Subject: A larger crop drone for our range

Hello,

We sell agricultural drones to farmers and contractors through about forty dealers. Our 10, 20 and 30 L machines are too small for the bigger farms, so we need a drone of the 40 L class that sprays liquid and spreads granules. We expect to sell 500 a year.

It must carry 40 kg and fly for 7 minutes with that load on one battery. It should deliver at least 11 L of liquid or 40 kg of fertiliser a minute. Please design it with the granule hopper; the liquid tank will be a later order, and goes in the same place. The pilot changes from one to the other without tools. It flies planned rows by itself and follows the ground.

The battery is the one our dealers stock: 68.4 V, 30 Ah, 13.3 kg, 110 by 250 mm and 256 mm tall. It slides down on rails at its two ends, 275 mm over the rails, and its plug faces down from a nose near the top.

Two people lift the machine off a pickup, so it may weigh 50 kg at most with its battery. Folded by hand, it must fit a space 1.2 m long, 0.9 m wide and 0.9 m high. Open, it may measure 2.9 m over the turning propellers.

It works in spray and fertiliser dust and is hosed down every evening. Pilots land hard: allow for twice the loaded weight. If one motor stops, a loaded machine must still have the lift to come down upright. Dealers should be able to change a propeller or a spray head in ten minutes with hand tools.

We can spend €6,500 on building each one, without battery. We are an assembler with a small machine shop. Nobody here lays up composites, and any tooling must pay for itself in three years.

Regards,
Head of product

**Design reasoning**

**What 85.5 kg asks of the rotors**

With 45.5 kg for the empty machine and 40 kg of load, take-off mass is 85.5 kg, or 839 N. The battery holds 68.4 × 30 = 2,050 Wh. Seven minutes at 13 kW use 1,520 Wh, about three quarters of it, so 13 kW is the budget for hovering.

Four rotors in a 2.9 m square could have propellers of nearly 1.4 m and would hover on less power. But if one stops, nothing balances the rotor opposite, and the machine falls. Eight rotors add two motors, controllers and arms to the price. I take six, with 860 mm propellers. Each lifts 140 N in a hover, at 3,100 rpm and 6.1 N m, and 256 N at 4,150 rpm and 11.6 N m. The motor gives 6.5 N m continuously and 13 N m at peak. Six shafts at 6.1 N m and 325 rad/s take 11.9 kW, which leaves 1.1 kW of the budget for losses.

If one motor stops, the opposite one idles and the other four still lift about 1,020 N.

The side rotors are canted 3° about their arms. The sideways part of their thrust then adds to the motors' own reaction and roughly doubles the turning power about the vertical.

**Load in front, battery behind**

A battery above the load would keep the balance, but would cover the filling mouth. Side by side, they nearly cancel: 40 kg stands 56 mm ahead of the middle and 13.3 kg stands 137 mm behind it, which leaves the loaded machine 5 mm off centre. Empty, it balances some 40 mm behind the middle, and the rotors correct that.

The battery sets the frame's width. Its 275 mm over the rails, with 3.5 mm of play, a 4 mm guide floor and a 20 mm beam on each side, make 330 mm.

**A frame for saw and drill**

A carbon shell would be lighter, but nobody here can lay it up. The frame is 20 × 50 × 2 mm box in 6061-T6, with corner blocks whose tongues are bonded and screwed into the beams. It needs sawn profiles, milling and drilling jigs, and that choice also serves the €6,500. A side arm at full thrust brings 256 N × 0.704 m = 180 N m to its corner. The end beam alone would bear that at 180,000 / 2,700 = 67 MPa, where a rivet nut's hole weakens its lower wall, against a yield of 240 MPa; fatigue at that hole is still to be worked out.

The arms are bought carbon tubes, 40 × 2 mm, cut to length. A like aluminium tube for a side arm weighs 0.38 kg against 0.22 kg. Where the tube leaves its socket, 256 N at 622 mm gives 74 MPa, which its maker must confirm.

**Six arms that fold past each other**

The side arms are longer than the frame, so on upright pins the front and rear arms of one side would meet. I lean their pins by 15°. The front arm then folds back and down, the rear one forward and up over it, and both press into springy clips.

The end arms fold straight down. In a regular hexagon with the same propeller gap, the end rotors would stand 74 mm further out and their folded pods would strike the ground. I bring them in to 804 mm from the middle and move the side rotors out. The folded pods then clear a flat floor by 6 mm; on rough ground they may touch, so shorter end arms have to be worked out.

Each fold has an 8 mm pin on one side and a 14 mm half-round lock shaft on the other, 71 mm apart. Pressing the shaft's button frees its lever, and half a turn frees the arm. The arm's load passes through the lock's axis, so it can't turn it open.

**Pods and propellers in thousands**

Six pods make 3,000 a year, so I choose die-casting. Mount and cap are A380 and clamp round the tube, with motor and controller on top.

The blades are moulded in PA6-GF30, since laminated ones need the skill we lack. At 4,200 rpm a blade pulls an estimated 4.1 kN, still to be tested. Across the eye that is 4,100 / 208 = 20 MPa on average; fatigue and creep at the hole's edge must be worked out before the mould is ordered. The blades fold between two aluminium plates, and four M4 screws free the whole propeller.

**Spreading and spraying**

The hopper is rotationally moulded HDPE, 3.5 mm thick: at 500 a year a blow mould is too dear. It stands on four rubber seats, held by two spring bolts.

Under its neck, a toothed gate meters granules onto a 200 mm vaned disc. Throwing 0.75 kg/s at 1,200 rpm takes 0.75 × 0.1² × 126 = 0.94 N m, stirring another 0.1, and the bought gearmotor gives 1.2 N m. A 20:1 gearbox on the disc's shaft turns the agitator.

For liquid, two pumps of 6.5 L/min feed a spinning atomizer under each rear side arm. The tank's hose will plug into a self-sealing coupling behind.

**Legs for a hard landing**

Twice the weight is 1,680 N, or 419 N a leg. The foot stands 152 mm out from the leg's top, so the bending there is at most 64 N m, with the braces left out. The 22 × 3 mm tube bears it at 64,000 / 753 = 85 MPa. A brace cross keeps the legs from spreading and carries the ground radar.

**Dry bays, wires and hoses**

The boards sit in a bay at each end of the frame, under ASA covers with foam gaskets and over bellies with drain valves. One mould with inserts makes both bellies, again for the price. Hovering takes 190 A, which a 500 A plug passes to two power boards, each feeding three arms.

An arm's harness runs through its hinge. It is tied below its plugs and gripped at the pod, and the slack hangs in the belly for the fold to take up. The rear side arms also carry an 8 mm hose. Two satellite antennas, 262 mm apart, give position and heading.

**Order of assembly and service**

Frame first, then legs, trays with their boards, arms, pods, covers, propellers, and last the hopper and battery. A spray head comes off with two screws, a plug and a hose fitting.

**Check against the brief**

- Payload: hovering with 40 kg takes 6.1 of the motors' continuous 6.5 N m, a thin margin on an estimate. Their heat must be tested, and larger motors taken if it's too much. The hopper holds about 36 L. Only granules of 1.1 kg/L or more reach 40 kg; lighter urea fills it first. Of urea at about 0.75 kg/L it takes 36 × 0.75 = 27 kg, which misses the need, so it must grow to 40 / 0.75 = 53 L. Nothing weighs the load, so the flight controller must break off a take-off that needs more rotor speed than 40 kg does.
- Flight time: 7 minutes by calculation; to be tested.
- Flow: the pumps are rated at 13 L/min together, but each spray head has a passage of only 4 mm; to be tested. Its pressure loss at 5.5 L/min must be worked out first, and wider heads bought if it's too high. Granules of 1.1 kg/L should reach about 45 kg/min; to be tested. Urea runs through the same outlets at only about 45 × 0.75 / 1.1 = 31 kg/min, which misses the need, so their area must grow by about 40 / 31 = 1.3 times, and the gate with them.
- Changeover: the hopper comes out without tools, but only after the battery; the tank is still to be designed.
- Planned rows and following the ground: equipped for; to be tested.
- Mass: 45.5 kg estimated of the 50 kg allowed, before the larger hopper; to be weighed.
- Open size: 2.46 by 2.57 m, and 2.78 m over diagonally opposite side rotors, against 2.9 m: met.
- Folded size: about 1.04 by 0.80 by 0.80 m, within 1.2 by 0.9 by 0.9 m: met with the 36 L hopper. The larger one can grow little but upward: 17 L over about 0.1 m² bring its lid from 0.74 to 0.91 m, which misses the 0.9 m. It must be reshaped, or the buyer asked to let it travel separately.
- Hosing down: to be tested.
- Hard landing: to be tested. On four legs the tube holds by calculation, at 85 MPa against a yield of 240; on two it sees 128,000 / 753 = 170 MPa, so it needs a drop test. The leg brackets' welds, which about halve the alloy's strength, are still to be calculated. A 2 mm wall would save about 0.5 kg, but would see 220 MPa there, close to yield.
- One motor out: the lift is there for a short descent, above the motors' continuous torque. With an end motor out, the side rotors still balance. With a side motor out, the machine can't hold its heading and will spin as it comes down; whether it stays upright is to be tested. The flight controller must then give up the heading and hold it level on the four rotors left; if that fails, loaded and on a tether, we need eight smaller rotors to stay within 2.9 m, at a higher price and with mass and fold worked out anew.
- Ten-minute repairs: to be timed.
- Price: not costed, nor is the tooling's payback in three years; both need quotes before release. Sawn frame parts, like pods and the shared belly mould serve it.

Two more weak spots: the discs of the two rotors on each side clear each other by only 18 mm, and the legs stand in the path of the thrown granules, so the spread pattern needs field tests, and the legs must move if it suffers. Blades that touch could bring the machine down, so the side arms must be swept further apart, by what flex and worn folds require. That turns the faces of the corner blocks, so covers, clips and fold have to be worked out with it.

Open points, not yet in the model:
- Side arms, shorter end arms and the descent with a side motor out hold up its release.
- So does the larger hopper, and its mould must wait for it.
- So do the larger outlets and their gate, and the spreader housing's mould must wait for them.

design.py (build123d, millimetres) builds the pieces and their assembly, and ends with product, the parts list, where each made piece names the folder of its shop programs. Its other words: bodies: what moves as one, the first standing still; joins: how the copies of a body hold; joints: a tree, each at 0 in the pose drawn; stops: copies that meet at the end of a range; couples: gears, screws, belts and cables; springs: their two ends; order: each copy with the way it comes from, and how far; show: about six seconds of the product at work; yearly: how many are made in a year; spec: the ratings, loads, sizes and flows of such a product; drives: what moves each axis; tools: tool points with their payload; balances: it walks, flies, swims or balances; harnesses: wires and cables with their ends, holds and runs, cut to length. Part 1 of 5:

FILE: design.py
"""Six-rotor agricultural drone of the 40 L class, with its granule hopper and spreader. +x is forward.

The liquid tank, which takes the hopper's place and feeds the pumps, isn't fitted.
"""

import functools
import math
from collections import namedtuple

from build123d import *


# A hole starts at `at` and runs `along`. thread: the tapped length; sink: the countersink's diameter.
Bore = namedtuple("Bore", "at along d depth thread reamed sink", defaults=(0, False, 0))
PITCH = {3: 0.5, 4: 0.7, 5: 0.8, 6: 1.0}
CLEAR, CLOSE_M5 = {3: 3.4, 4: 4.5, 5: 5.5}, 5.3
WIDE_WASHER = (4.3, 12, 1)  # ISO 7093, M4
DRIVE_END = (10, 8)  # a shaft's end with two flats: diameter, across flats
RIVET_D, RIVET_HEAD, RIVET_BULGE, RIVET_THREAD_ZS = 6, 6.9, 8, (3.5, 9)  # M4 rivet nuts with a small countersunk head, as set
UP, DOWN, FORE, AFT, LEFT, RIGHT = (0, 0, 1), (0, 0, -1), (1, 0, 0), (-1, 0, 0), (0, 1, 0), (0, -1, 0)
BOTH = (1, -1)
STANDING = (Align.CENTER, Align.CENTER, Align.MIN)
DRAFT = 2

# ---- Frame
FRAME_X, FRAME_Y, BEAM_Z = 337, 165, 507  # half length, half width, height of the beams' middle
BEAM_W, BEAM_H, BEAM_WALL = 20, 50, 2
BEAM_TOP, BEAM_BOTTOM = BEAM_Z + BEAM_H / 2, BEAM_Z - BEAM_H / 2
SIDE_BEAM_END, END_BEAM_END = 278, 130  # where the corner blocks begin
TONGUE_L, TONGUE_PLAY, BEAM_CORE_L = 30, 0.15, 70
CROSS_X, CROSS_W, CROSS_SILL, CROSS_WEB, CROSS_FLANGE, PORT_D = 196, 20, 28, 3, 4, 10
LEG_BOLT_XS, LEG_BOLT_Z = (177, 202), 16.5
TRUNK_SLOT_X, TRUNK_SLOT = 231, (30, 28)  # cable way into the side beam
SIDE_TONGUE_SCREW, END_TONGUE_SCREW, CROSS_SCREW = (263, 153), (325, 115), (211, 110)
BEAM_SLEEVE, SLEEVE_HOLE = (5.3, 8, BEAM_W - BEAM_WALL), 8.1  # keeps through screws from crushing a beam
CABLE_WAY, LINER_DS, LINER_BEAD = 26, (23, 25, 29), 3  # through the forks; bore, seat and bead of the liners in the frame
BATTERY, BATTERY_X, BATTERY_Z = (110, 250, 256), -137, 346
GUIDE_W, GUIDE_D, GUIDE_GROOVE, GUIDE_FLOOR, GUIDE_ZS = 32, 18, 22, 4, (360, 558)
GUIDE_FLARE, GUIDE_FLARE_L = 4, 12
LATCH, LATCH_XS, LATCH_SCREW_X = (40, 20, 3), (BATTERY_X, 60), 14  # a pair holds the battery down, and a pair the hopper
BOLT_D, BOLT_Z, BOLT_REACH, BOLT_STROKE = 8, 8, 24, 12  # from the middle of the beam's top
WALL_SCREW_Z = 17
TANK_SEAT, TANK_SEAT_XS = (40, 18, 26), (-35, 125)
TANK_STOP, TANK_PAD, TANK_PAD_Y = (74, 18, 40), (40, 50, 5), 70  # they keep the hopper off the battery and the front cover
CLIP_W, CLIP_WALL, CLIP_MOUTH, CLIP_FOOT, CLIP_BAR_T, CLIP_PAD = 24, 6, 35, 29, 4, (13, 16)

# ---- Trays, covers and what they hide; sizes of the front end, the rear is turned half round
TRAY_T, TRAY_X, TRAY_INSET, TRAY_LIP_X, TRAY_LIP_Y, TRAY_LIP_Z = 2, 205, 5, 331.5, 100, 574
TRAY_TOP = BEAM_TOP + TRAY_T
LIP_SCREW = (70, 566)  # y, z
COVER_WALL, COVER_R, COVER_X, COVER_TOP = 2.5, 7, 200, 605
COVER_EAR, EAR_W = (190, 155), 14
COVER_GASKET_T = 3  # the cover's feet let it be squeezed to 2
# A facet is (bearing, lean, a point on it): lean 0 is upright, 90 looks up. Each is mirrored in y.
COVER = [(0, DRAFT, (FRAME_X, 0, TRAY_TOP)), (180, DRAFT, (COVER_X, 0, TRAY_TOP)), (90, DRAFT, (0, FRAME_Y, TRAY_TOP)),
         (79, DRAFT, (SIDE_BEAM_END, FRAME_Y, TRAY_TOP)), (90, 45, (0, 163, 586)), (0, 50, (335, 0, 592)),
         (0, 90, (0, 0, COVER_TOP)), (0, -90, (0, 0, 500))]
SOCKET_BAY = [(0, -DRAFT, (258, 0, TRAY_TOP)), (58, -DRAFT, (258, 38, TRAY_TOP)), (180, 0, (170, 0, 0)),
              (0, 90, (0, 0, 640)), (0, -90, (0, 0, 480))]
COVER_ARCH = (97, 88, 554)  # half widths at the rim and at the top, height
TOWER, TOWER_ZS, TOWER_RS = (307, 131), (578, 633), (23.5, 20)
COVER_FLUTES, FLUTE_PITCH, FLUTE_X, FLUTE = 7, 10, 262, (4, 76, 0.8)
LOUVRES, LOUVRE_PITCH, LOUVRE_AT, LOUVRE = 12, 6, (266, 66), (4, 38)
LABEL_AT, LABEL = (262, 103), (58, 40, 0.5)  # the rear cover's recess for the rating plate
ARCH_GASKET_W, LIP_RIB_W, LIP_RIB_PITCH = 6, 1.5, 8  # the cover's ribs bear on the tray's lip beside each screw
GNSS_RS, GNSS_H, GNSS_SCREW_X = (17, 14), 63, 11
BELLY_X, BELLY_END, BELLY_Z, BELLY_RIM = 219, 320, 424, BEAM_BOTTOM - 2
BELLY = [(0, -DRAFT, (BELLY_END, 0, BEAM_BOTTOM)), (180, -DRAFT, (BELLY_X, 0, BEAM_BOTTOM)), (90, -DRAFT, (0, FRAME_Y, BEAM_BOTTOM)),
         (79, -DRAFT, (SIDE_BEAM_END, FRAME_Y, BEAM_BOTTOM)), (0, -35, (BELLY_END - 1, 0, 458)), (0, -90, (0, 0, BELLY_Z)), (0, 90, (0, 0, 520))]
BELLY_PORT, BELLY_PORT_D, DRAIN_AT, DRAIN_D = (242, 0), 22, (276, 22), 6  # the tank coupling behind; a drain valve at each end
# For the leads of radar, compass and camera in front, and of the spreader behind
BELLY_NOTCHES, BELLY_NOTCH_DEPTH, NOTCH_Z = [[(BELLY_X, 126), (BELLY_X, -126), (BELLY_END, -24)], [(BELLY_X, -126)]], 16, 473
LEAD_D, CAMERA_GLAND = 4.7, (10, 6)
FLOW_METER, FLOW_METER_SCREW_Y = (26, 48, 20), 18
POWER_BOARD, POWER_BOARD_X, POWER_BOARD_T = (64, 140), 275, 2.0
FLIGHT_BOARD, FLIGHT_BOARD_X, FLIGHT_BOARD_T = (64, 76), 250, 1.6
GEL_MOUNT, DAMPER_FRAME, DAMPER_WINDOW, BOARD_SPACER = (10, 12), (76, 88, 5), (60, 58), (3.2, 6, 2)  # they carry the flight board at 25 Hz
BATTERY_TERMINALS, ARM_PORTS, ARM_SIGNAL_PORTS = [(15, 14), (15, -14)], [(-18, 0), (-18, 40), (-18, -40)], [(-1, 0), (-1, 35), (-1, -35)]
PAYLOAD_PORTS, TRUNK_PORTS, LINK_PORTS = [(22, side * y) for y in (56, 43, 30) for side in BOTH], [(-1, 48.5), (-1, -48.5)], [(-1, 62), (-1, -62)]
FLIGHT_PORT, MODULE_PORTS, THROTTLE_PORTS = (24, 13), [(24, -3), (24, -18)], [(12, -32), (-6, -32)]
TERMINAL_W, TERMINAL_H, TERMINAL_HOLE = 16, 13.5, 8.2
VOLTS, ARM_AMPS, SPREADER_AMPS = 68.4, 32, 3  # hovering with a full hopper
BRIDGE_T, BRIDGE_XS, BRIDGE_Y, BRIDGE_ZS, WING_Z = 1.5, (244, 308), 74, (480, 492), 500
FINGER_W, FINGER_L, BRIDGE_FOOT, BRIDGE_SCREWS = 8, 14, (252, 286, 88), [(270, 83), (280, 83)]
BOARD_EDGE, BOARD_R, STANDOFF_D, STANDOFF_L = 4.5, 3, 4.2, 8
MODULE, MODULE_AT, MODULE_EAR = (44, 40, 16), (242, 92), (14, 25)  # RTK receiver and radio link
SMA_Y, SMA_L, MODULE_PORT_XS, MODULE_PORT_Z = 12, 7, (-8, 10), 10
GROMMET_AT, GROMMET_DS = (300, 88), (20, 24, 25.5, 30)
PUMP, PUMP_AT, PUMP_FEET = (96, 56, 52), (268, 112), (-38, 30)
PUMP_PORT_X, PUMP_PORT_YS, PUMP_PORT_D, PUMP_PORT_L, PUMP_GLAND_X = -14, (-11, 11), 13, 8, 12
BATTERY_SOCKET, BATTERY_SOCKET_X, SOCKET_WINDOW, SOCKET_SCREW = (42, 80, 40), 228, (18, 66), (-8, 35)
BLADE_CONTACT_YS, DATA_PLUG_X, SOCKET_LEAD_X, SOCKET_LEAD_PITCH = range(-25, 26, 10), -15, 5, 14
CAMERA, CAMERA_X, CAMERA_SCREW_Y = (15, 96, 32), 329, 41

# ---- Landing gear
LEG_D, LEG_WALL, LEG_BEND_R = 22, 3, 55
LEG_SPLAY, LEG_RAKE, LEG_Y = 8.5, 16, 156
SKID_X, ARCH_X, ARCH_RISE = 145, 92, 163
BRACKET_L, BRACKET_T, BRACKET_FOOT_T, BRACKET_FOOT_W = 42, 8, 6, 36
LEG_SOCKET_D, LEG_SOCKET_L, LEG_START, LEG_CROSS_BOLT = 28, 46, 6, 32
BRACE_Z, BRACE_D, BRACE_WALL = 124, 14, 1.5
CLAMP_L, CLAMP_WALL, CLAMP_BOLT, CLAMP_REACH, CLAMP_SLIT = 44, 4, 23, 31, 8
EYE_T = CLAMP_SLIT - 0.8  # the clamp grips the leg before its ears meet the eye
EYE_NOSE, EYE_FLAT, EYE_COLLAR, EYE_COLLAR_D, EYE_L = 7, 15, (19, 25), 20, 45
HUB_D, HUB_H, HUB_BORE, HUB_SOCKET, RADAR_SCREW_Y = 70, 20, 24, 16, 26
RADAR_D, RADAR_H = 76, 90
BANDS_AT, BAND_D, BAND_L, COMPASS = (304, 170), 27, 10, (10, 20, 26)  # down the front legs: a cable clip on the left, the compass on the right

# ---- Arm folds; x runs out along the arm from the joint face, z along the pin
SIDE_SEAT, SIDE_SWEEP, SIDE_REACH, PIN_TILT = (308, 161), 11, 704, 15
ROOT_Z, ROOT_L, ROOT_D, ROOT_BORE, DIHEDRAL, END_REACH = 505, 48, 60, 30, 7.5, 433
TUBE_D, TUBE_WALL = 40, 2
JOINT_D, FORK_T, FORK_PCD, FORK_RELIEF, FORK_CHAMFER = 56, 10, 44, 1.4, 2
FORK_SCREW_ANGLES = (45, 140, -140, -45)  # uneven, so that forks and roots fit one way only
PIN_X, PIN_Y, PIN_D, PIN_HEAD_D, PIN_KEY, LUG_R, LUG_Z = 8, 34, 8, 12, 5, 9, 23
KNUCKLE_R, KNUCKLE_Z, BUSH_D, BUSH_L, BUSH_FLANGE, BUSH_PRESS, END_PLAY = 8, 12, 10, 10, (15, 1), 0.04, 0.3
PIN_WASHER = (6.4, 14, 1.5)  # DIN 6796, M6, as tightened
LOCK_AT, LOCK_D, LOCK_LUG_R, LOCK_TOE, LOCK_LIFT = (15, -37), 14, 11, 36.2, 2.5
LEVER_RS, LEVER_L, LEVER_T, LEVER_ANGLE = (16, 5), 32, 3, 40
CATCH_PIN, CATCH_PIN_R, CATCH_PIN_PROUD = (3, 8), 11, 2
LOCK_SPRING, LOCK_SPRING_FREE, LOCK_SPRING_L = (1.5, 19, 3), 20, 13  # wire, outside, coils; 19 N as fitted
TUBE_PIN, TUBE_PIN_X = (4, 6), 26  # it clocks the tube, and so the rotor, in the socket
SOCKET_D, SOCKET_L, SOCKET_BASE, SOCKET_FLOOR, SOCKET_THROAT, GLUE_GAP = 48, 72, 16, 6, 34, 0.1
SLIT, SOCKET_SLIT_L = 3, 20
COLLAR_D, COLLAR_L, COLLAR_PCD, COLLAR_SCREW_Y, COLLAR_LUG = 68, 20, 58, 33, (39, 11)
FOLD, REAR_FOLD, BLADE_SPLAY = 101, 97, 20

# ---- Motor pods; the origin is on the tube's axis under the motor
CANT = 3
MOUNT_XS, MOUNT_W, MOUNT_WALL, MOUNT_R, DECK_Z, CLAMP_GAP = (-150, 44), 48, 3.2, 10.5, 24, 1
TUBE_END, SADDLE_XS = -95, (-145, -100, 38)
POD_SCREW_XS, POD_SCREW_Y, POD_BOSS_D, POD_BOSS_H, CAP_EAR_H = (-138, -108, 32), 26.5, 10, 8, 6
POD_PEG_X, POD_PEG_D = -122, 6  # the peg that keeps the pod from turning on its tube
CAP_RIB_XS, CAP_RIB, SKID = (-42, -27, -12, 3, 18), (4, 1.2), (76, 6, 30)
POST_XS, POST_Y, POST_D, POST_Z = (-135, -106), 11, 8, -33
ESC_XS, ESC_W, ESC_TOP, ESC_SCREW_XS = (-146, -54), 44, 41, (-132, -112)
FIN_XS, FINS, ESC_WINDOW_X, ESC_WINDOW = (-112, -66), 9, -68, (26, 23)
HOOD_WALL, HOOD_Z, HOOD_TOP, HOOD_Y, HOOD_SCREW_XS, HOOD_SCREW_Z = 2, 10, 48, 26.5, (-128, -100), 29
HOOD = [(180, 3, (-155, 0, HOOD_Z)), (0, 3, (-49, 0, HOOD_Z)), (90, DRAFT, (0, HOOD_Y, HOOD_Z)), (90, 45, (0, 19, HOOD_TOP)),
        (180, 45, (-144, 0, HOOD_TOP)), (0, 90, (0, 0, HOOD_TOP)), (0, -90, (0, 0, -10))]
LAMP_D, LAMP_L = 42, 13
WHIP_X, WHIP_L = 405, 165
COAX_D, COAX_Z, CABLE_BUSH, CABLE_BUSH_X = 1.8, -16, (28, 36.3, 8), 46
GRIP_X, GRIP_T, GRIP_AT, GRIP_BORE = TUBE_END - 14, 6, (-8.5, -3), 10.8  # the rubber grip of the arm's harness

# ---- Motors
BASE_DS, BASE_T, BASE_SCREWS, LEAD_HOLE_X, LEAD_HOLE_D = (84, 89), 5, (38, 18), -34, 12
STATOR_BORE, STATOR_D, STATOR_Z, STATOR_H, SLOTS = 50, 84, 8, 23, 24
LOWER_BEARING, UPPER_BEARING, UPPER_BEARING_Z = (12, 18.4, 32, 10), (15, 19.2, 28, 7), 23  # 6201 and 6902
BEARING_PRESS, SHAFT_PRESS, BELL_BORE, BELL_PRESS = 0.02, 0.01, 16, 0.05
MOTOR_D, RING_BORE, RING_ZS, RING_KEY_H, AIR_GAP, POLES = 94, 90, (7.5, 35), 1, 0.5, 28
BELL_ZS, BELL_PAD_D, BELL_TOP, BELL_SPIGOT_Z, VENTS, VENT_W = (37.5, 40), 44, 42, 31.2, 12, 10
PILOT_D = 20
SHAFT_HEAD = (PILOT_D - 0.06, 2)

# ---- Propellers
PROP_D, PIVOT_X, PROP_PCD = 860, 32, 30
HUB_PLATE_W, HUB_WAIST_D, LOWER_PLATE_T, SPACER_T, UPPER_PLATE_T = 28, 40, 6, 15, 4
# A blade pulls 4.1 kN at 4,200 rpm: 20 MPa across its eye and 28 on its sleeve, a quarter of what moist nylon bears
ROOT_R, ROOT_T, ROOT_NECK, SLEEVE_D, FRICTION_WASHER = 16, 12, 16, 12, (28, 1)
BLADE_SPRING = (12.2, 25, 0.7, 1.6)  # DIN 2093 C 25: bore, outside, thickness, free height; squeezed 0.6 to 580 N
# x from the pivot, leading edge, trailing edge, pitch angle, height of the edges, crown. Lift twists the tip 3 degrees at 4,200 rpm.
BLADE = [(ROOT_NECK, ROOT_R, -ROOT_R, 0, ROOT_T, 0), (48, 19, -21, 11, 4.2, 3.4), (80, 25, -33, 19, 1.4, 5), (112, 27, -41, 20, 1.2, 5.1),
         (176, 25, -34, 17, 1.2, 5), (272, 21, -25, 13, 1.2, 3.4), (368, 16, -19, 10.5, 1.2, 1.6), (PROP_D / 2 - PIVOT_X, 8, -16, 10, 1.2, 1)]
BLADE_STEP = 16
NECK_GROOVES = [((5.5, 10.8), (74, 13)), ((9, 3.7), (74, 6)), ((9, -3.7), (74, -1)), ((5.5, -10.8), (72, -8.5)),
                ((22, -14.2), (56, -16))]  # from, to; y is toward the leading edge
EYE_GROOVE, ROOT_GROOVE_W, ROOT_SKIN = (11, 3), 2, 3.6  # radius, depth

# ---- Atomizers, in the pod's frame
STALK_X, STALK_D, STALK_WALL, STALK_ZS = -78, 28, 1.5, (-25, -160)
FOOT_W, FOOT_T, FOOT_END, FOOT_POCKET = 34, 10, -142, 9
POD_GROMMET_DS, POD_GROMMET_LIP = (20, 24, 27), 1  # bore, lip, flange
FOOT_Z = STALK_ZS[0] - FOOT_T
CARRIER_WALL, CARRIER_RIM = 2.5, -12
CARRIER = [(180, -3, (-156, 0, CARRIER_RIM)), (0, -12, (48, 0, CARRIER_RIM)), (90, -3, (0, 23.5, CARRIER_RIM)),
           (0, -90, (0, 0, FOOT_Z - CARRIER_WALL)), (0, 90, (0, 0, 10))]
ATOMIZER_L, ATOMIZER_SPIGOT, SPINDLE_D, SPINDLE_FLAT, SPRAY_DISC_D, SPRAY_RIBS, FEED_X = 134, 16, 8, 6, 70, 18, 4

# ---- Hopper and lid
HOPPER_WALL, HOPPER_R, HOPPER_BLEND, RECESS_RIM_R, HOPPER_TOP = 3.5, 8, 3, 4.5, 720
SHOULDER_Z = BEAM_TOP + TANK_SEAT[2]
LOAD_AT = (56, 0, 520)  # the middle of its 36 L
HOPPER_HEAD = [(180, 0, (-78, 0, 0)), (135, 0, (-56, 178, 0)), (90, 0, (0, 178, 0)), (45, 0, (166, 178, 0)), (0, 0, (192, 0, 0)),
               (0, 50, (156, 0, HOPPER_TOP)), (45, 45, (112, 178, HOPPER_TOP)), (0, 90, (0, 0, HOPPER_TOP)), (0, -90, (0, 0, SHOULDER_Z))]
HOPPER_WINGS = [(90, 0, (0, 220, 0)), (0, 0, (196, 0, 0)), (50, 0, (166, 220, 0)), (90, 48, (0, 220, 679)), (90, -52, (0, 220, 608)),
                (130, 8, (80, 220, 679)), (130, -12, (80, 220, 679)), (0, 50, (196, 0, 691)), (50, 42, (166, 220, 681)),
                (180, 0, (10, 0, 0)), (0, 90, (0, 0, 717)), (0, -90, (0, 0, 572))]
HOPPER_TRUNK = [(90, 0, (0, 141, 0)), (180, 0, (-10, 0, 0)), (0, 0, (189, 0, 0)), (60, 0, (136, 141, 0)), (90, -60, (0, 141, 294)),
                (0, -64, (189, 0, 322)), (0, -90, (0, 0, 258)), (0, 90, (0, 0, 590))]
HOPPER_BACK = [(90, 0, (0, 138, 0)), (180, 0, (-75, 0, 0)), (135, 0, (-44, 138, 0)), (90, -26, (0, 138, 394)), (0, 0, (20, 0, 0)),
               (0, -90, (0, 0, 280)), (0, 90, (0, 0, 600))]
SIDE_RECESS, SIDE_RECESS_DEPTH = [(26, 330), (94, 330), (94, 385), (114, 385), (114, 477), (94, 477), (94, 512), (26, 512)], 12
FRONT_RECESS = [(-156, 651), (-156, 622), (-100, 594), (-72, 594), (-72, 628), (72, 628), (72, 594), (100, 594), (156, 622), (156, 651)]
FRONT_RECESS_DEPTH = 3
CLIP_NOTCH = (-10, 24, 166)  # x, radius, y of its floor
LID_WALL, LID_Z, LID_TOP, LID_R, LID_PLAY, LID_FLANGE, MOUTH_RIM = 2.5, 722, 744, 5, 1.5, 5, 16
LID_SEAL, LID_SEAL_WALL, LID_SQUEEZE = (9, 6), 1, 1.5  # a hollow D of sponge rubber; about 45 N shuts the lid on it
LID_SIDES = [(180, (-66, 0)), (135, (-35, 168)), (90, (0, 168)), (45, (97, 168)), (0, (153, 0))]  # bearing, a point
LID_PANEL = [(-38, 20), (126, 20), (126, 98), (87, 137), (-20, 137), (-38, 119)]
LID_RIB, LID_PANEL_DEPTH = [(-14, 54), (106, 54), (106, 74), (78, 104), (-4, 104), (-14, 94)], 7
CATCH_Z, CATCH_WINDOW, CATCH_BARB, LID_TAB = 731.5, (124, 8), (5.5, 30), (34, 36, 6)  # a window leaves a springy band under it
BOLT_SLOT, BOLT_SLOT_PLAY = (30, 14, 12), 1

# ---- Spreader
SPREADER_X, SPREADER_Z, SPREADER_WALL = 4, 200, 3
NECK_D, NECK_COLLAR_H, NECK_SCREW_Z, NECK_TRIM, NECK_STOCK = 150, 26, 17, 14, 0.8
INSERT_HOLE, INSERT_KNURL, INSERT_FLANGE = 6, (6.2, 2.6), (9, 3.3)
DECK_R, SKIRT_D, SKIRT_H, SKIRT_GROOVES = 116, 272, 30, 36
OUTLET_RS, OUTLET_ANGLE = (34, 62), 52  # about 45 kg a minute of fertiliser of 1.1 kg/L; too small for urea
DISC_BEARING, DISC_BEARING_ZS, DISC_BEARING_PRESS, BOSS_D = (8, 10.6, 16, 5), (-7, 8), 0.08, 22  # 688
GATE_R, GATE_T, GATE_Z, GATE_TRAVEL = 67, 1.5, -4.75, 60
GEAR_MODULE, GATE_TEETH, PINION_TEETH, BACKLASH, PINION_T, PINION_Z = 2, 74, 17, 0.3, 5, -8.3
SERVO_X, SERVO_SCREWS = GEAR_MODULE * (GATE_TEETH + PINION_TEETH) / 2, (-28, 32)
GEARMOTOR_X, GEARMOTOR_D, GEARMOTOR_L, GEARMOTOR_PCD, GEARMOTOR_SOCKET = -97.5, 36, 78, 28, (12, 10, 62)  # an M12 socket: d, length, height
PULLEY_D, PULLEY_ZS, BELT_W = 18.3, (-23, -7), 9  # GT3, 3 mm pitch, 20 teeth; 85 teeth of belt; drawn smooth
SET_FLAT, SET_FLAT_ZS, BELT_SLOT = 0.5, (-18, -8), 2  # flats for the set screws; the gearmotor slides to tension the belt
TROUGH_L, TROUGH_W, TROUGH_ZS, TROUGH_WALL, TROUGH_SCREW = 227, 46, (-26, -5.5), 2, (74, 44)
SHIELD_T, PARTITION_X, TROUGH_DRAIN = 0.5, 22, (40, 10)
DISC_D, DISC_Z, DISC_HUB_H, VANES, VANE_H = 200, -47, 8, 6, 12
GEARBOX_D, GEARBOX_H, GEARBOX_PCD, GEARBOX_RATIO, GEARBOX_INPUT_ZS = 38, 46, 30, 20, (15, 26)
AGITATOR, AGITATOR_Z, AGITATOR_LEG = (98, 16, 3), 50, 45


# ======== Features that several pieces share

def polar(r, angle):
    return r * math.cos(math.radians(angle)), r * math.sin(math.radians(angle))


def corners(x, y):
    return [(a * x, b * y) for a in BOTH for b in BOTH]


def facing(at, out):
    """The place of a screw, nut or washer whose +z points along out."""
    return Plane(at, z_dir=out).location


def rod(at, along, d, length):
    return Solid.make_cylinder(d / 2, length, Plane(at, z_dir=along))


def block(xs, ys, zs):
    return Solid.make_box(*(abs(b - a) for a, b in (xs, ys, zs)), Plane((min(xs), min(ys), min(zs))))


def peg(at, along, d, length, draft=DRAFT):
    """A boss or core pin that narrows from d by its draft."""
    return Solid.make_cone(d / 2, d / 2 - length * math.tan(math.radians(draft)), length, Plane(at, z_dir=along))


def outline(points, radius=0):
    area = sum(a[0] * b[1] - a[1] * b[0] for a, b in zip(points, [*points[1:], points[0]]))
    with BuildSketch() as sketch:
        Polygon(*(points if area > 0 else points[::-1]), align=None)
        if radius:
            fillet(sketch.vertices(), radius)
    return sketch.sketch


def turned(profile, axis="Z"):
    """A solid of revolution from (diameter, place along the axis) points."""
    with BuildPart() as part:
        with BuildSketch(Plane.XZ):
            add(outline([(d / 2, s) if axis == "Z" else (s, d / 2) for d, s in profile]))
        revolve(axis=Axis.Z if axis == "Z" else Axis.X)
    return part.part


def ring(bore, d, length, z=0):
    return turned([(bore, z), (d, z), (d, z + length), (bore, z + length)])


def drilled(bores):
    """What drills, taps and countersinks take out."""
    cuts = []
    for b in bores:
        core = b.d - PITCH[b.d] if b.thread else b.d
        mouth = [(b.sink, 0), (b.d, (b.sink - b.d) / 2)] if b.sink else [(b.d, 0)]
        rest = [(b.d, b.thread), (core, b.thread), (core, b.depth)] if 0 < b.thread < b.depth else [(b.d, b.depth)]
        cuts.append(facing(b.at, b.along) * turned([(0, 0), *mouth, *rest, (0, b.depth + 0.3 * core)]))
    return cuts


def rivet_bore(at, along):
    return Bore(at, along, RIVET_D, 3, sink=RIVET_HEAD)


def faceted(facets, radius, inset=0):
    """A body bounded by facets, with all its edges rounded. inset gives the room inside a wall."""
    with BuildPart() as part:
        Box(2000, 2000, 2000)
        for bearing, lean, (x, y, z) in facets:
            for side in BOTH if bearing % 180 else (1,):
                out = Vector(*polar(math.cos(math.radians(lean)), side * bearing), math.sin(math.radians(lean)))
                split(bisect_by=Plane(Vector(x, side * y, z) - out * radius, z_dir=out), keep=Keep.BOTTOM)
        offset(amount=radius - inset, kind=Kind.ARC)
    return part.part


def sector(radii, bearing, angle, radius):
    with BuildSketch() as sketch:
        Circle(radii[1])
        Circle(radii[0], mode=Mode.SUBTRACT)
        add(outline([(0, 0), *(polar(2 * radii[1], bearing + k * angle / 2) for k in (-1, 0, 1))]), mode=Mode.INTERSECT)
        fillet(sketch.vertices(), radius)
    return sketch.sketch


def gear_tooth(teeth):
    """One tooth on +x, 20 degrees pressure angle; each flank is an arc through three points of the involute."""
    pitch_r = GEAR_MODULE * teeth / 2
    base_r, root_r, tip_r = pitch_r * math.cos(math.radians(20)), pitch_r - 1.25 * GEAR_MODULE, pitch_r + GEAR_MODULE
    involute = lambda r: math.tan(math.acos(base_r / r)) - math.acos(base_r / r)
    half = lambda r: math.degrees((math.pi * GEAR_MODULE - BACKLASH) / 4 / pitch_r + involute(pitch_r) - involute(r))
    low_r = max(base_r, root_r + 0.3)
    with BuildSketch() as sketch:
        with BuildLine():
            flanks = [[polar(r, side * half(r)) for r in (low_r, pitch_r, tip_r)] for side in BOTH]
            for flank in flanks:
                ThreePointArc(*flank)
            Line(flanks[0][2], flanks[1][2])
            Polyline(flanks[0][0], polar(root_r - 1, half(low_r)), polar(root_r - 1, -half(low_r)), flanks[1][0])
        make_face()
    return sketch.sketch


def two_flats(d, across):
    with BuildSketch() as sketch:
        Circle(d / 2)
        Rectangle(2 * d, across, mode=Mode.INTERSECT)
    return sketch.sketch


# ======== Where the arms and legs stand

Arm = namedtuple("Arm", "name seat roll reach hand cant blades fold")  # hand: 1 turns anticlockwise, seen from above
ENDS = [Location(), Rot(Z=180)]
ROOT_AT = Pos(FRAME_X, 0, ROOT_Z) * Rot(Y=-DIHEDRAL)


def side_seat(fore, left):
    return Pos(fore * SIDE_SEAT[0], left * SIDE_SEAT[1], BEAM_Z) * Rot(Z=left * (90 - fore * SIDE_SWEEP))


ARMS = [Arm("front", ROOT_AT * Pos(X=ROOT_L), -90, END_REACH, 1, 0, -52, FOLD),
        Arm("front left", side_seat(1, 1), -PIN_TILT, SIDE_REACH, -1, -CANT, -42, FOLD),
        Arm("rear left", side_seat(-1, 1), 180 - PIN_TILT, SIDE_REACH, 1, CANT, -60, REAR_FOLD),
        Arm("rear", ENDS[1] * ROOT_AT * Pos(X=ROOT_L), -90, END_REACH, -1, 0, -51, FOLD),
        Arm("rear right", side_seat(-1, -1), PIN_TILT, SIDE_REACH, -1, -CANT, -53, REAR_FOLD),
        Arm("front right", side_seat(1, -1), 180 + PIN_TILT, SIDE_REACH, 1, CANT, -43, FOLD)]
SPRAY_ARMS, WHIP_ARMS, SIDE_ARMS = (2, 4), (1, 5), (1, 2, 4, 5)
HINGES = [a.seat * Pos(X=FORK_T) * Rot(X=a.roll) for a in ARMS]
PODS = [a.seat * Pos(X=a.reach) * Rot(X=a.cant) for a in ARMS]
MOTORS = [pod * Pos(Z=DECK_Z) for pod in PODS]
ROTORS = [motor * Rot(Z=a.blades) for motor, a in zip(MOTORS, ARMS)]


def point(place, x=0, y=0, z=0):
    return (place * Pos(x, y, z)).position


def way(place, direction):
    return point(place, *direction) - place.position


def clip_place(k):
    """Where folded arm k crosses the middle of the frame: z along the tube, x outward."""
    folded = HINGES[k] * Pos(PIN_X, PIN_Y) * Rot(Z=ARMS[k].fold) * Pos(-PIN_X, -PIN_Y)
    start, along = folded.position, way(folded, FORE)
    out = Vector(0, math.copysign(1, start.Y), 0)
    return Plane(start - along * (start.X / along.X), x_dir=out, z_dir=(along.X, 0, along.Z)).location


LEG_X, LEG_TOP = sum(LEG_BOLT_XS) / 2, BEAM_BOTTOM - BRACKET_FOOT_T
LEG_DROP = (LEG_TOP - LEG_D / 2) / math.cos(math.radians(LEG_SPLAY))
LOOPS = [end * Pos(0, LEG_Y, LEG_TOP) * Rot(X=LEG_SPLAY) for end in ENDS]
LEG_LEAN = math.degrees(math.acos(math.cos(math.radians(LEG_SPLAY)) * math.cos(math.radians(LEG_RAKE))))


def leg_place(loop, side):
    """The top of a leg: z down the tube, x level, along its cross bolt."""
    down, out = polar(1, LEG_RAKE)
    along = way(loop, (side * out, 0, -down))
    return Plane(point(loop, side * LEG_X), x_dir=along.cross(Vector(UP)), z_dir=along).location


def clamp_place(leg):
    """A brace clamp on its leg: x toward the hub, with the bolt at the braces' height."""
    along, to_hub = way(leg, UP), Vector(0, 0, BRACE_Z) - leg.position
    inward = (to_hub - along * to_hub.dot(along)).normalized()
    return Plane(leg.position + along * ((to_hub.Z - CLAMP_BOLT * inward.Z) / along.Z), x_dir=inward, z_dir=along).location


LEGS = [leg_place(loop, side) for loop in LOOPS for side in BOTH]
CLAMPS = [clamp_place(leg) for leg in LEGS]
BRACES = [Plane(point(c, CLAMP_BOLT), x_dir=way(c, LEFT), z_dir=Vector(0, 0, BRACE_Z) - point(c, CLAMP_BOLT)).location for c in CLAMPS]
BRACE_L = round((BRACES[0].position - Vector(0, 0, BRACE_Z)).length - EYE_COLLAR[1] - HUB_D / 2 + HUB_SOCKET - 1)


# ======== Frame

def fork_screws(roll=0):
    return [polar(FORK_PCD / 2, roll + angle) for angle in FORK_SCREW_ANGLES]


def box_beam(half_length):
    with BuildPart() as part:
        with BuildSketch(Plane.YZ):
            Rectangle(BEAM_W, BEAM_H)
            Rectangle(BEAM_W - 2 * BEAM_WALL, BEAM_H - 2 * BEAM_WALL, mode=Mode.SUBTRACT)
        extrude(amount=half_length, both=True)
    return part.part


def top_and_bottom(x, y, d, depth=BEAM_WALL + 1, thread=0, height=BEAM_H):
    return [Bore((x, y, s * height / 2), (0, 0, -s), d, depth, thread) for s in BOTH]


SIDE_BEAM_Y, END_BEAM_X = FRAME_Y - BEAM_W / 2, FRAME_X - BEAM_W / 2
WALL_RIVETS = [rivet_bore((x, out * BEAM_W / 2, s * WALL_SCREW_Z), (0, -out, 0)) for x, out in zip((0, BATTERY_X), BOTH) for s in BOTH]
LATCH_SCREW_XS = [x + s * LATCH_SCREW_X for x in LATCH_XS for s in BOTH]
SIDE_BEAM_BORES = [
    *(Bore((x, s * BEAM_W / 2, z), (0, -s, 0), d, BEAM_WALL + 1) for s, d in zip(BOTH, (SLEEVE_HOLE, CLEAR[5])) for x, z in corners(LEG_BOLT_XS[0], LEG_BOLT_Z)),
    *(Bore((x, BEAM_W / 2, z), RIGHT, CLEAR[5], BEAM_W + 1) for x, z in corners(LEG_BOLT_XS[1], LEG_BOLT_Z)),
    *WALL_RIVETS, *(rivet_bore((x, 0, s * BEAM_H / 2), (0, 0, -s)) for x in LATCH_SCREW_XS for s in BOTH),
    *(b for s in BOTH for b in top_and_bottom(s * SIDE_TONGUE_SCREW[0], SIDE_TONGUE_SCREW[1] - SIDE_BEAM_Y, CLEAR[4])),
    *(rivet_bore((a * COVER_EAR[0], COVER_EAR[1] - SIDE_BEAM_Y, s * BEAM_H / 2), (0, 0, -s)) for a, s in corners(1, 1))]


def trunk_slot(grow=0):
    with BuildSketch() as sketch:
        RectangleRounded(*(size + 2 * grow for size in TRUNK_SLOT), 8 + grow)
    return sketch.sketch


def make_side_beam():
    """+y is its outer face; the right one is the left turned over."""
    with BuildPart() as part:
        add(box_beam(SIDE_BEAM_END))
        with BuildSketch(Plane.XZ):
            with GridLocations(2 * TRUNK_SLOT_X, 0, 2, 1):
                add(trunk_slot())
        extrude(amount=BEAM_W, mode=Mode.SUBTRACT)
        add(drilled(SIDE_BEAM_BORES), mode=Mode.SUBTRACT)
    return part.part


ROOT_HOLES = fork_screws(ARMS[0].roll)
ROOT_WAYS = [Bore((x, BEAM_W / 2, z + ROOT_Z - BEAM_Z), RIGHT, d, BEAM_W + 1) for d, spots in ((LINER_DS[1], [(0, 0)]), (CLOSE_M5, ROOT_HOLES)) for x, z in spots]
END_BEAM_BORES = [
    *ROOT_WAYS,
    *(b for s in BOTH for b in top_and_bottom(s * END_TONGUE_SCREW[1], END_TONGUE_SCREW[0] - END_BEAM_X, CLEAR[4])),
    *(rivet_bore((s * CAMERA_SCREW_Y, CAMERA_X - END_BEAM_X, -BEAM_H / 2), UP) for s in BOTH)]


def make_end_beam():
    with BuildPart() as part:
        add(box_beam(END_BEAM_END))
        add(drilled(END_BEAM_BORES), mode=Mode.SUBTRACT)
    return part.part


CROSS_END, PORT_X = FRAME_Y - BEAM_W, LEG_BOLT_XS[1] - CROSS_X
CROSS_BEAM_BORES = [
    *(Bore((PORT_X, y, z), (0, -y / CROSS_END, 0), 5, 18, 14) for y, z in corners(CROSS_END, LEG_BOLT_Z)),
    *(b for s in BOTH for b in top_and_bottom(CROSS_SCREW[0] - CROSS_X, s * CROSS_SCREW[1], 4, 8, 6))]


def cross_beam_section():
    """A channel with two screw ports; its lower flange reaches over the belly's rim."""
    with BuildSketch() as sketch:
        Rectangle(CROSS_W, BEAM_H, align=(Align.MIN, Align.CENTER))
        with Locations((0, -BEAM_H / 2)):
            Rectangle(CROSS_SILL, CROSS_FLANGE, align=Align.MIN)
        with Locations((CROSS_WEB, 0)):
            Rectangle(CROSS_W, BEAM_H - 2 * CROSS_FLANGE, align=(Align.MIN, Align.CENTER), mode=Mode.SUBTRACT)
        with Locations(*[(PORT_X, s * LEG_BOLT_Z) for s in BOTH]):
            Circle(PORT_D / 2)
            Circle((5 - PITCH[5]) / 2, mode=Mode.SUBTRACT)
    return sketch.sketch


def make_cross_beam():
    with BuildPart() as part:
        with BuildSketch(Plane.XZ):
            add(cross_beam_section())
        extrude(amount=CROSS_END, both=True)
        add(drilled(CROSS_BEAM_BORES), mode=Mode.SUBTRACT)
    return part.part


TONGUE_W, TONGUE_H = (size - 2 * (BEAM_WALL + TONGUE_PLAY) for size in (BEAM_W, BEAM_H))
CORNER_FACE = Rot(Z=90 - SIDE_SWEEP)


def make_beam_core():
    """Bonded into the end beam, it takes the end arm's twist to all four walls."""
    with BuildPart() as part:
        Box(BEAM_CORE_L, TONGUE_W, TONGUE_H)
        add(drilled(ROOT_WAYS), mode=Mode.SUBTRACT)
    return part.part


def corner_bores(hand):
    return [Bore((0, 0, 0), way(CORNER_FACE, AFT), LINER_DS[1], 36),
            *(Bore(point(CORNER_FACE, 0, y, z), way(CORNER_FACE, AFT), 5, 15, 12.5) for y, z in fork_screws(-hand * PIN_TILT)),
            *(b for x, y in (SIDE_TONGUE_SCREW, END_TONGUE_SCREW) for b in top_and_bottom(x - SIDE_SEAT[0], y - SIDE_SEAT[1], 4, 12, 9, TONGUE_H))]


def corner_section(tongues=True):
    """The front left corner seen from above, about the middle of the fork's seat."""
    face_y = lambda x: SIDE_SEAT[1] - (x - SIDE_SEAT[0]) * math.tan(math.radians(SIDE_SWEEP))
    with BuildSketch() as sketch:
        with Locations((-SIDE_SEAT[0], -SIDE_SEAT[1])):
            add(outline([(SIDE_BEAM_END, END_BEAM_END), (FRAME_X, END_BEAM_END), (FRAME_X, face_y(FRAME_X)), (SIDE_BEAM_END, face_y(SIDE_BEAM_END))]))
            if tongues:
                with Locations((SIDE_BEAM_END - TONGUE_L / 2, SIDE_BEAM_Y), Pos(END_BEAM_X, END_BEAM_END - TONGUE_L / 2) * Rot(Z=90)):
                    Rectangle(TONGUE_L, TONGUE_W)
    return sketch.sketch


def corner_block(hand):
    """The left and the right one differ in the tilt of the fork's screws."""
    with BuildPart() as part:
        extrude(corner_section(), TONGUE_H / 2, both=True)
        extrude(corner_section(tongues=False), BEAM_H / 2, both=True)
        add(drilled(corner_bores(hand)), mode=Mode.SUBTRACT)
    return part.part


def make_lh_corner_block():
    return corner_block(1)


def make_rh_corner_block():
    return corner_block(-1)


ROOT_FOOT = Rot(Y=DIHEDRAL)
ROOT_BORES = [*(Bore((ROOT_L, y, z), AFT, 5, 15, 12.5) for y, z in ROOT_HOLES),
              *(Bore(point(ROOT_FOOT, 0, y, z), way(ROOT_FOOT, FORE), 5, 15, 12.5) for y, z in ROOT_HOLES)]


def make_end_root():
    with BuildPart() as part:
        add(turned([(ROOT_BORE, -10), (ROOT_D, -10), (ROOT_D, ROOT_L), (ROOT_BORE, ROOT_L)], "X"))
        split(bisect_by=Plane((0, 0, 0), z_dir=way(ROOT_FOOT, FORE)))
        add(drilled(ROOT_BORES), mode=Mode.SUBTRACT)
    return part.part


GUIDE_BORES = [Bore((0, 0, BEAM_Z - GUIDE_ZS[0] + s * WALL_SCREW_Z), RIGHT, CLEAR[4], GUIDE_FLOOR + 1) for s in BOTH]
GUIDE_BOLT_BORE = Bore((0, 0, BEAM_TOP + BOLT_Z - GUIDE_ZS[0]), RIGHT, BOLT_D + 0.5, GUIDE_FLOOR + 1)


def guide_section():
    with BuildSketch() as sketch:
        Rectangle(GUIDE_W, GUIDE_D, align=(Align.CENTER, Align.MAX))
        with Locations((0, -GUIDE_FLOOR)):
            Rectangle(GUIDE_GROOVE, GUIDE_D, align=(Align.CENTER, Align.MAX), mode=Mode.SUBTRACT)
        fillet(sketch.vertices().filter_by(lambda v: abs(v.Y + GUIDE_FLOOR) > 1), 0.5)
    return sketch.sketch


def make_battery_guide():
    top = GUIDE_ZS[1] - GUIDE_ZS[0]
    throat, half = top - GUIDE_FLARE_L, GUIDE_GROOVE / 2
    with BuildPart() as part:
        extrude(guide_section(), top)
        with BuildSketch(Plane.XZ.offset(GUIDE_FLOOR)):
            add(outline([(-half, throat), (half, throat), (half + GUIDE_FLARE, top), (-half - GUIDE_FLARE, top)]))
        extrude(amount=GUIDE_D, mode=Mode.SUBTRACT)
        with BuildSketch(Plane.YZ):
            add(outline([(-GUIDE_D, throat), (GUIDE_FLARE - GUIDE_D, top), (-GUIDE_D, top)]))
        extrude(amount=GUIDE_W, both=True, mode=Mode.SUBTRACT)
        add(drilled([*GUIDE_BORES, GUIDE_BOLT_BORE]), mode=Mode.SUBTRACT)
    return part.part


def tank_seat_section():
    with BuildSketch() as sketch:
        RectangleRounded(TANK_SEAT[1], TANK_SEAT[2], 2)
        SlotOverall(TANK_SEAT[2] - 12, TANK_SEAT[1] - 12, rotation=90, mode=Mode.SUBTRACT)
    return sketch.sketch


def make_tank_seat():
    with BuildPart() as part:
        with BuildSketch(Plane.YZ):
            add(tank_seat_section())
        extrude(amount=TANK_SEAT[0] / 2, both=True)
    return part.part


def make_tank_stop():
    """It butts against the battery guide; its mitre meets the hopper's rear corner."""
    length, width, height = TANK_STOP
    with BuildPart() as part:
        with BuildSketch():
            add(outline([(0, -width / 2), (length - width / 2, -width / 2), (length + width / 2, width / 2), (0, width / 2)]))
        extrude(amount=height / 2, both=True)
    return part.part


def make_tank_pad():
    with BuildPart() as part:
        with BuildSketch():
            RectangleRounded(*TANK_PAD[:2], 4)
        extrude(amount=TANK_PAD[2])
    return part.part


# Where the lower and the upper clip stand, from the middle of the beam's outer face
CLIP_SEATS = [(clip_place(k).position.Y - CLIP_FOOT - FRAME_Y, clip_place(k).position.Z - BEAM_Z) for k in (1, 2)]
CLIP_BAR_BORES = [*(Bore((0, CLIP_BAR_T, s * WALL_SCREW_Z), RIGHT, CLEAR[4], CLIP_BAR_T + 1) for s in BOTH),
                  *(Bore((0, y, z), RIGHT, 4, CLIP_BAR_T + 4, CLIP_BAR_T + 2) for y, z in CLIP_SEATS)]


def clip_bar_corners():
    """The corners of the strip's middle line, from its lower end."""
    (low_y, low_z), (high_y, high_z) = CLIP_SEATS
    face = [(low_y, low_z - CLIP_PAD[0]), (low_y, low_z + CLIP_PAD[1]), (CLIP_BAR_T, -BEAM_H / 2 - 4), (CLIP_BAR_T, BEAM_H / 2 + 4),
            (high_y, high_z - CLIP_PAD[1]), (high_y, high_z + CLIP_PAD[0])]
    return [(y - CLIP_BAR_T / 2, z) for y, z in face]


def make_clip_bar():
    with BuildPart() as part:
        with BuildLine(Plane.YZ) as path:
            FilletPolyline(*clip_bar_corners(), radius=1.5 * CLIP_BAR_T)
        with BuildSketch(Plane((0, *clip_bar_corners()[0]))):
            Rectangle(CLIP_W, CLIP_BAR_T)
        sweep(path=path.wires()[0])
        add(drilled(CLIP_BAR_BORES), mode=Mode.SUBTRACT)
    return part.part


CLIP_BORES = [Bore((-CLIP_FOOT, 0, 0), FORE, CLEAR[4], 7)]
CLIP_WEB = 5


def arm_clip_section():
    """Springy jaws of 72 Shore D with flared lips, and a groove that sinks the screw's head."""
    r = TUBE_D / 2
    with BuildSketch() as sketch:
        Circle(r + CLIP_WALL)
        Rectangle(CLIP_FOOT, 24, align=(Align.MAX, Align.CENTER))
        for s in BOTH:
            add(outline([(6, s * 16), (22, s * 21), (20, s * 28), (6, s * 24)]))
        Circle(r, mode=Mode.SUBTRACT)
        Rectangle(CLIP_FOOT - CLIP_WEB, 11, align=(Align.MAX, Align.CENTER), mode=Mode.SUBTRACT)
        mouth = [(0, CLIP_MOUTH / 2), (12, CLIP_MOUTH / 2), (30, CLIP_MOUTH / 2 + 9)]
        add(outline(mouth + [(x, -y) for x, y in mouth[::-1]]), mode=Mode.SUBTRACT)
    return sketch.sketch


def make_arm_clip(bores=CLIP_BORES):
    with BuildPart() as part:
        with BuildSketch(Plane.XY.offset(-CLIP_W / 2)):
            add(arm_clip_section())
        extrude(amount=CLIP_W)
        for cut in drilled(bores):
            add(cut, mode=Mode.SUBTRACT)
    return part.part


# ======== Trays and covers, in the frame's own coordinates

def board_holes(size):
    return corners(size[0] / 2 - BOARD_EDGE, size[1] / 2 - BOARD_EDGE)


def mirrored(x, y):
    return [(x, y), (x, -y)]


POWER_POSTS = [(POWER_BOARD_X + x, y) for x, y in board_holes(POWER_BOARD)] + mirrored(POWER_BOARD_X, 24)
FLIGHT_POSTS = [(FLIGHT_BOARD_X + x, y) for x, y in board_holes(FLIGHT_BOARD)]
MODULE_SCREWS = [(MODULE_AT[0] + x, y) for x, y in corners(MODULE_EAR[0], MODULE_AT[1] + MODULE_EAR[1])]
PUMP_SCREWS = [(PUMP_AT[0] + x, s * PUMP_AT[1]) for s in BOTH for x in PUMP_FEET]
PUMP_SPIGOTS = [*((PUMP_PORT_X, y) for y in PUMP_PORT_YS), (PUMP_GLAND_X, 0)]
SOCKET_SCREWS = mirrored(BATTERY_SOCKET_X + SOCKET_SCREW[0], SOCKET_SCREW[1])
TRAY_SCREWS = [at for spot in (SIDE_TONGUE_SCREW, END_TONGUE_SCREW, CROSS_SCREW) for at in mirrored(*spot)]
BRIDGE_HOLES = [at for spot in BRIDGE_SCREWS for at in mirrored(*spot)]
LIP_BORES = [rivet_bore((TRAY_LIP_X, s * LIP_SCREW[0], LIP_SCREW[1]), AFT) for s in BOTH]
TRAY_BEND_X = TRAY_LIP_X - 2 * TRAY_T  # the bend's inner radius is one thickness


def bay_outline(inner_x, inset):
    slant = (FRAME_X - inset - SIDE_BEAM_END) * math.tan(math.radians(SIDE_SWEEP))
    half = [(inner_x, FRAME_Y - inset), (SIDE_BEAM_END, FRAME_Y - inset), (FRAME_X - inset, FRAME_Y - inset - slant)]
    return outline(half + [(x, -y) for x, y in half[::-1]], 4)


def tray(holes):
    """The plate that ties an end of the frame, with a lip for the cover. holes: (diameter, places)."""
    with BuildPart() as part:
        with BuildSketch(Plane.XY.offset(BEAM_TOP)):
            add(bay_outline(TRAY_X, TRAY_INSET))
            with Locations((TRAY_BEND_X, 0)):
                Rectangle(20, 2 * TRAY_LIP_Y, align=(Align.MIN, Align.CENTER), mode=Mode.SUBTRACT)
            with Locations(*mirrored(TRAY_BEND_X + 3, TRAY_LIP_Y + 1.5)):
                SlotOverall(14, 3, mode=Mode.SUBTRACT)  # bend reliefs
            for d, places in [(CLEAR[4], TRAY_SCREWS), (STANDOFF_D, POWER_POSTS), (CLEAR[3], BRIDGE_HOLES), *holes]:
                with Locations(*places):
                    Circle(d / 2, mode=Mode.SUBTRACT)
        extrude(amount=TRAY_T)
        with BuildSketch(Plane.XZ):
            with Locations((TRAY_BEND_X, TRAY_TOP + TRAY_T)):
                Circle(2 * TRAY_T)
                Circle(TRAY_T, mode=Mode.SUBTRACT)
                Rectangle(10, 10, align=(Align.MIN, Align.MAX), mode=Mode.INTERSECT)
            with Locations((TRAY_LIP_X, TRAY_LIP_Z)):
                Rectangle(TRAY_T, TRAY_LIP_Z - TRAY_TOP - TRAY_T, align=Align.MAX)
        extrude(amount=TRAY_LIP_Y, both=True)
        add(drilled(LIP_BORES), mode=Mode.SUBTRACT)
    return part.part

def make_front_tray():
    with BuildPart() as part:
        add(tray([(CLEAR[3], FLIGHT_POSTS + MODULE_SCREWS), (GROMMET_DS[1], mirrored(*GROMMET_AT))]))
    return part.part


def make_rear_tray():
    ports = [(PUMP_AT[0] + x, s * PUMP_AT[1] + y) for s in BOTH for x, y in PUMP_SPIGOTS]
    with BuildPart() as part:
        add(tray([(CLEAR[4], PUMP_SCREWS + SOCKET_SCREWS), (PUMP_PORT_D + 2, ports)]))
        with BuildSketch(Plane.XY.offset(BEAM_TOP)):
            with Locations((BATTERY_SOCKET_X + SOCKET_LEAD_X, 0)):
                RectangleRounded(*SOCKET_WINDOW, 8)
        extrude(amount=TRAY_T, mode=Mode.SUBTRACT)
    return part.part


DAMPER_BORES = [Bore((x, y, 0), UP, CLEAR[3], DAMPER_FRAME[2] + 1) for x, y in board_holes(FLIGHT_BOARD)]


def make_damper_frame(bores=DAMPER_BORES):
    """Its mass on the gel mounts keeps the rotors' shake from the flight board's sensors."""
    with BuildPart() as part:
        with BuildSketch():
            RectangleRounded(*DAMPER_FRAME[:2], 6)
            RectangleRounded(*DAMPER_WINDOW, 4, mode=Mode.SUBTRACT)
        extrude(amount=DAMPER_FRAME[2])
        for cut in drilled(bores):
            add(cut, mode=Mode.SUBTRACT)
    return part.part


def bent_corner(t):
    """The section of a right-angled bend with an inner radius of one thickness, in the first quadrant."""
    with BuildSketch() as sketch:
        Circle(2 * t)
        Circle(t, mode=Mode.SUBTRACT)
        Rectangle(2 * t, 2 * t, align=Align.MIN, mode=Mode.INTERSECT)
    return sketch.sketch


BRIDGE_BEND = (BRIDGE_XS[0] + 2 * BRIDGE_T, BRIDGE_Y - 2 * BRIDGE_T, BEAM_TOP - 2 * BRIDGE_T)  # where the flats end
WING = [(BRIDGE_BEND[0], BRIDGE_ZS[0]), (BRIDGE_BEND[0] + 10, BRIDGE_ZS[0]), (BRIDGE_BEND[0] + 24, WING_Z), (BRIDGE_XS[1], WING_Z),
        (BRIDGE_XS[1], BRIDGE_BEND[2] - 2), (BRIDGE_FOOT[1], BRIDGE_BEND[2] - 2), (BRIDGE_FOOT[1], BRIDGE_BEND[2]), (BRIDGE_FOOT[0], BRIDGE_BEND[2]),
        (BRIDGE_FOOT[0], BRIDGE_ZS[1]), (BRIDGE_BEND[0], BRIDGE_ZS[1])]


def bridge_web():
    with BuildSketch() as sketch:
        with Locations((0, BRIDGE_ZS[0])):
            Rectangle(2 * BRIDGE_BEND[1], BRIDGE_ZS[1] - BRIDGE_ZS[0], align=(Align.CENTER, Align.MIN))
        with Locations(*[(at[1], BRIDGE_ZS[0] + 2) for at in ARM_PORTS]):
            RectangleRounded(FINGER_W, FINGER_L + 2, 1, align=(Align.CENTER, Align.MAX))
            with Locations((0, -FINGER_L - 2)):
                RectangleRounded(FINGER_W + 4, 4, 1.5)  # keeps the tie on
    return sketch.sketch


def make_harness_bridge():
    """Each arm's harness is tied to a finger under its plug. The wings screen the power board from the hose fittings."""
    t, (x, y, z), (start, end, toe) = BRIDGE_T, BRIDGE_BEND, BRIDGE_FOOT
    with BuildPart() as part:
        with BuildSketch(Plane.XZ.offset(-BRIDGE_Y)):
            add(outline(WING))
        extrude(amount=t)
        with BuildSketch(Plane((x, y, BRIDGE_ZS[0]), x_dir=LEFT)):
            add(bent_corner(t))
        extrude(amount=BRIDGE_ZS[1] - BRIDGE_ZS[0])
        with BuildSketch(Plane((start, BRIDGE_Y + t, z), x_dir=UP, z_dir=FORE)):
            add(bent_corner(t))
        extrude(amount=end - start)
        add(block((start, end), (BRIDGE_Y + t, toe), (BEAM_TOP - t, BEAM_TOP)))
        mirror(about=Plane.XZ)
        with BuildSketch(Plane.YZ.offset(BRIDGE_XS[0])):
            add(bridge_web())
        extrude(amount=t)
        add([rod((*at, BEAM_TOP), DOWN, CLEAR[3], t) for at in BRIDGE_HOLES], mode=Mode.SUBTRACT)
    return part.part


def ears(places, toward):
    """Flat screw ears that reach along x to a wall."""
    with BuildSketch() as sketch:
        for x, y in places:
            with Locations((x, y)):
                Circle(EAR_W / 2)
                Rectangle(abs(toward - x), EAR_W, align=(Align.MIN if toward > x else Align.MAX, Align.CENTER))
                Circle(CLEAR[4] / 2, mode=Mode.SUBTRACT)
    return sketch.sketch


def make_cover_gasket():
    """Keeps spray out at the rim. The bays breathe through the arms, and each drains by a valve in its belly."""
    with BuildPart() as part:
        with BuildSketch(Plane.XY.offset(BEAM_TOP)):
            add(bay_outline(COVER_X - 1, 0))
            add(bay_outline(TRAY_X - 1, TRAY_INSET - 1.2), mode=Mode.SUBTRACT)
        extrude(amount=COVER_GASKET_T)
    return part.part


def make_arch_gasket():
    """Between the front tray's lip and the cover, round the arch. x runs across the frame, y up from the tray."""
    with BuildPart() as part:
        with BuildSketch():
            with Locations((0, TRAY_T)):
                Rectangle(2 * TRAY_LIP_Y, COVER_ARCH[2] + ARCH_GASKET_W - TRAY_TOP - TRAY_T, align=(Align.CENTER, Align.MIN))
            with Locations((0, -TRAY_TOP)):
                add(cover_arch(), mode=Mode.SUBTRACT)
        extrude(amount=COVER_GASKET_T)
    return part.part


def cover_arch():
    rim, top, height = COVER_ARCH
    return outline([(-rim, TRAY_TOP - 4), (rim, TRAY_TOP - 4), (top, height), (-top, height)], 2)


def cover_skin(front, inset=0):
    with BuildPart() as part:
        add(faceted(COVER, COVER_R, inset))
        if front:
            with Locations(*[(x, y, TOWER_ZS[0]) for x, y in mirrored(*TOWER)]):
                Cone(TOWER_RS[0] - inset, TOWER_RS[1] - inset, TOWER_ZS[1] - TOWER_ZS[0] - inset, align=STANDING)
        else:
            add(faceted(SOCKET_BAY, COVER_R, -inset), mode=Mode.SUBTRACT)
    return part.part


LIP_SCREW_X = FRAME_X - (LIP_SCREW[1] - 4 - TRAY_TOP) * math.tan(math.radians(DRAFT))
COVER_BORES = [Bore((FRAME_X, s * LIP_SCREW[0], LIP_SCREW[1]), AFT, CLEAR[4], 6) for s in BOTH]


def cover_shell(front):
    with BuildPart() as part:
        add(cover_skin(front))
        split(bisect_by=Plane.XY.offset(TRAY_TOP))
        with BuildSketch(Plane.XY.offset(TRAY_TOP)):
            add(ears(mirrored(*COVER_EAR), COVER_X + 5))
        extrude(amount=COVER_WALL)
        with BuildSketch(Plane.XY.offset(TRAY_TOP)):
            with Locations(*mirrored(*COVER_EAR)):
                Circle(EAR_W / 2 - 2)
                Circle(CLEAR[4] / 2, mode=Mode.SUBTRACT)
        extrude(amount=-TRAY_T)
        with BuildPart(mode=Mode.SUBTRACT):
            add(cover_skin(front, COVER_WALL))
            with BuildSketch(Plane.XY.offset(LIP_SCREW[1] - 4)):
                with Locations(*mirrored(TRAY_LIP_X + 0.25, LIP_SCREW[0])):
                    with GridLocations(0, LIP_RIB_PITCH, 1, 2):
                        Rectangle(10, LIP_RIB_W, align=(Align.MIN, Align.CENTER))
            extrude(amount=COVER_TOP - LIP_SCREW[1], taper=-0.6, mode=Mode.SUBTRACT)
    return part.part


def make_front_cover(bores=COVER_BORES):
    with BuildPart() as part:
        add(cover_shell(True))
        with BuildSketch(Plane.YZ.offset(FRAME_X + 1)):
            add(cover_arch())
        extrude(amount=-8, mode=Mode.SUBTRACT)
        with BuildSketch(Plane((FLUTE_X, 0, COVER_TOP))):
            with GridLocations(FLUTE_PITCH, 0, COVER_FLUTES, 1):
                SlotOverall(FLUTE[1], FLUTE[0], rotation=90)
            with Locations(*mirrored(*LOUVRE_AT)):  # blind, so that no spray gets in
                with GridLocations(LOUVRE_PITCH, 0, LOUVRES, 1):
                    RectangleRounded(*LOUVRE, 0.8)
        extrude(amount=-FLUTE[2], mode=Mode.SUBTRACT)
        with BuildSketch(Plane.XY.offset(TOWER_ZS[1])):
            with Locations(*mirrored(*TOWER)):
                Circle(5)
                with GridLocations(2 * GNSS_SCREW_X, 0, 2, 1):
                    Circle(CLEAR[3] / 2)
        extrude(amount=-2 * COVER_WALL, mode=Mode.SUBTRACT)
        for cut in drilled(bores):
            add(cut, mode=Mode.SUBTRACT)
    return part.part


def make_rear_cover(bores=COVER_BORES):
    with BuildPart() as part:
        add(cover_shell(False))
        with BuildSketch(Plane((*LABEL_AT, COVER_TOP))):
            RectangleRounded(*LABEL[:2], 3)
        extrude(amount=-LABEL[2], mode=Mode.SUBTRACT)
        for cut in drilled(bores):
            add(cut, mode=Mode.SUBTRACT)
    return part.part


def belly_notch():
    """About the lead that passes through it."""
    floor = BEAM_BOTTOM - BELLY_NOTCH_DEPTH - NOTCH_Z
    return outline([(-9, floor + 22), (-7, floor), (7, floor), (9, floor + 22)], 4)
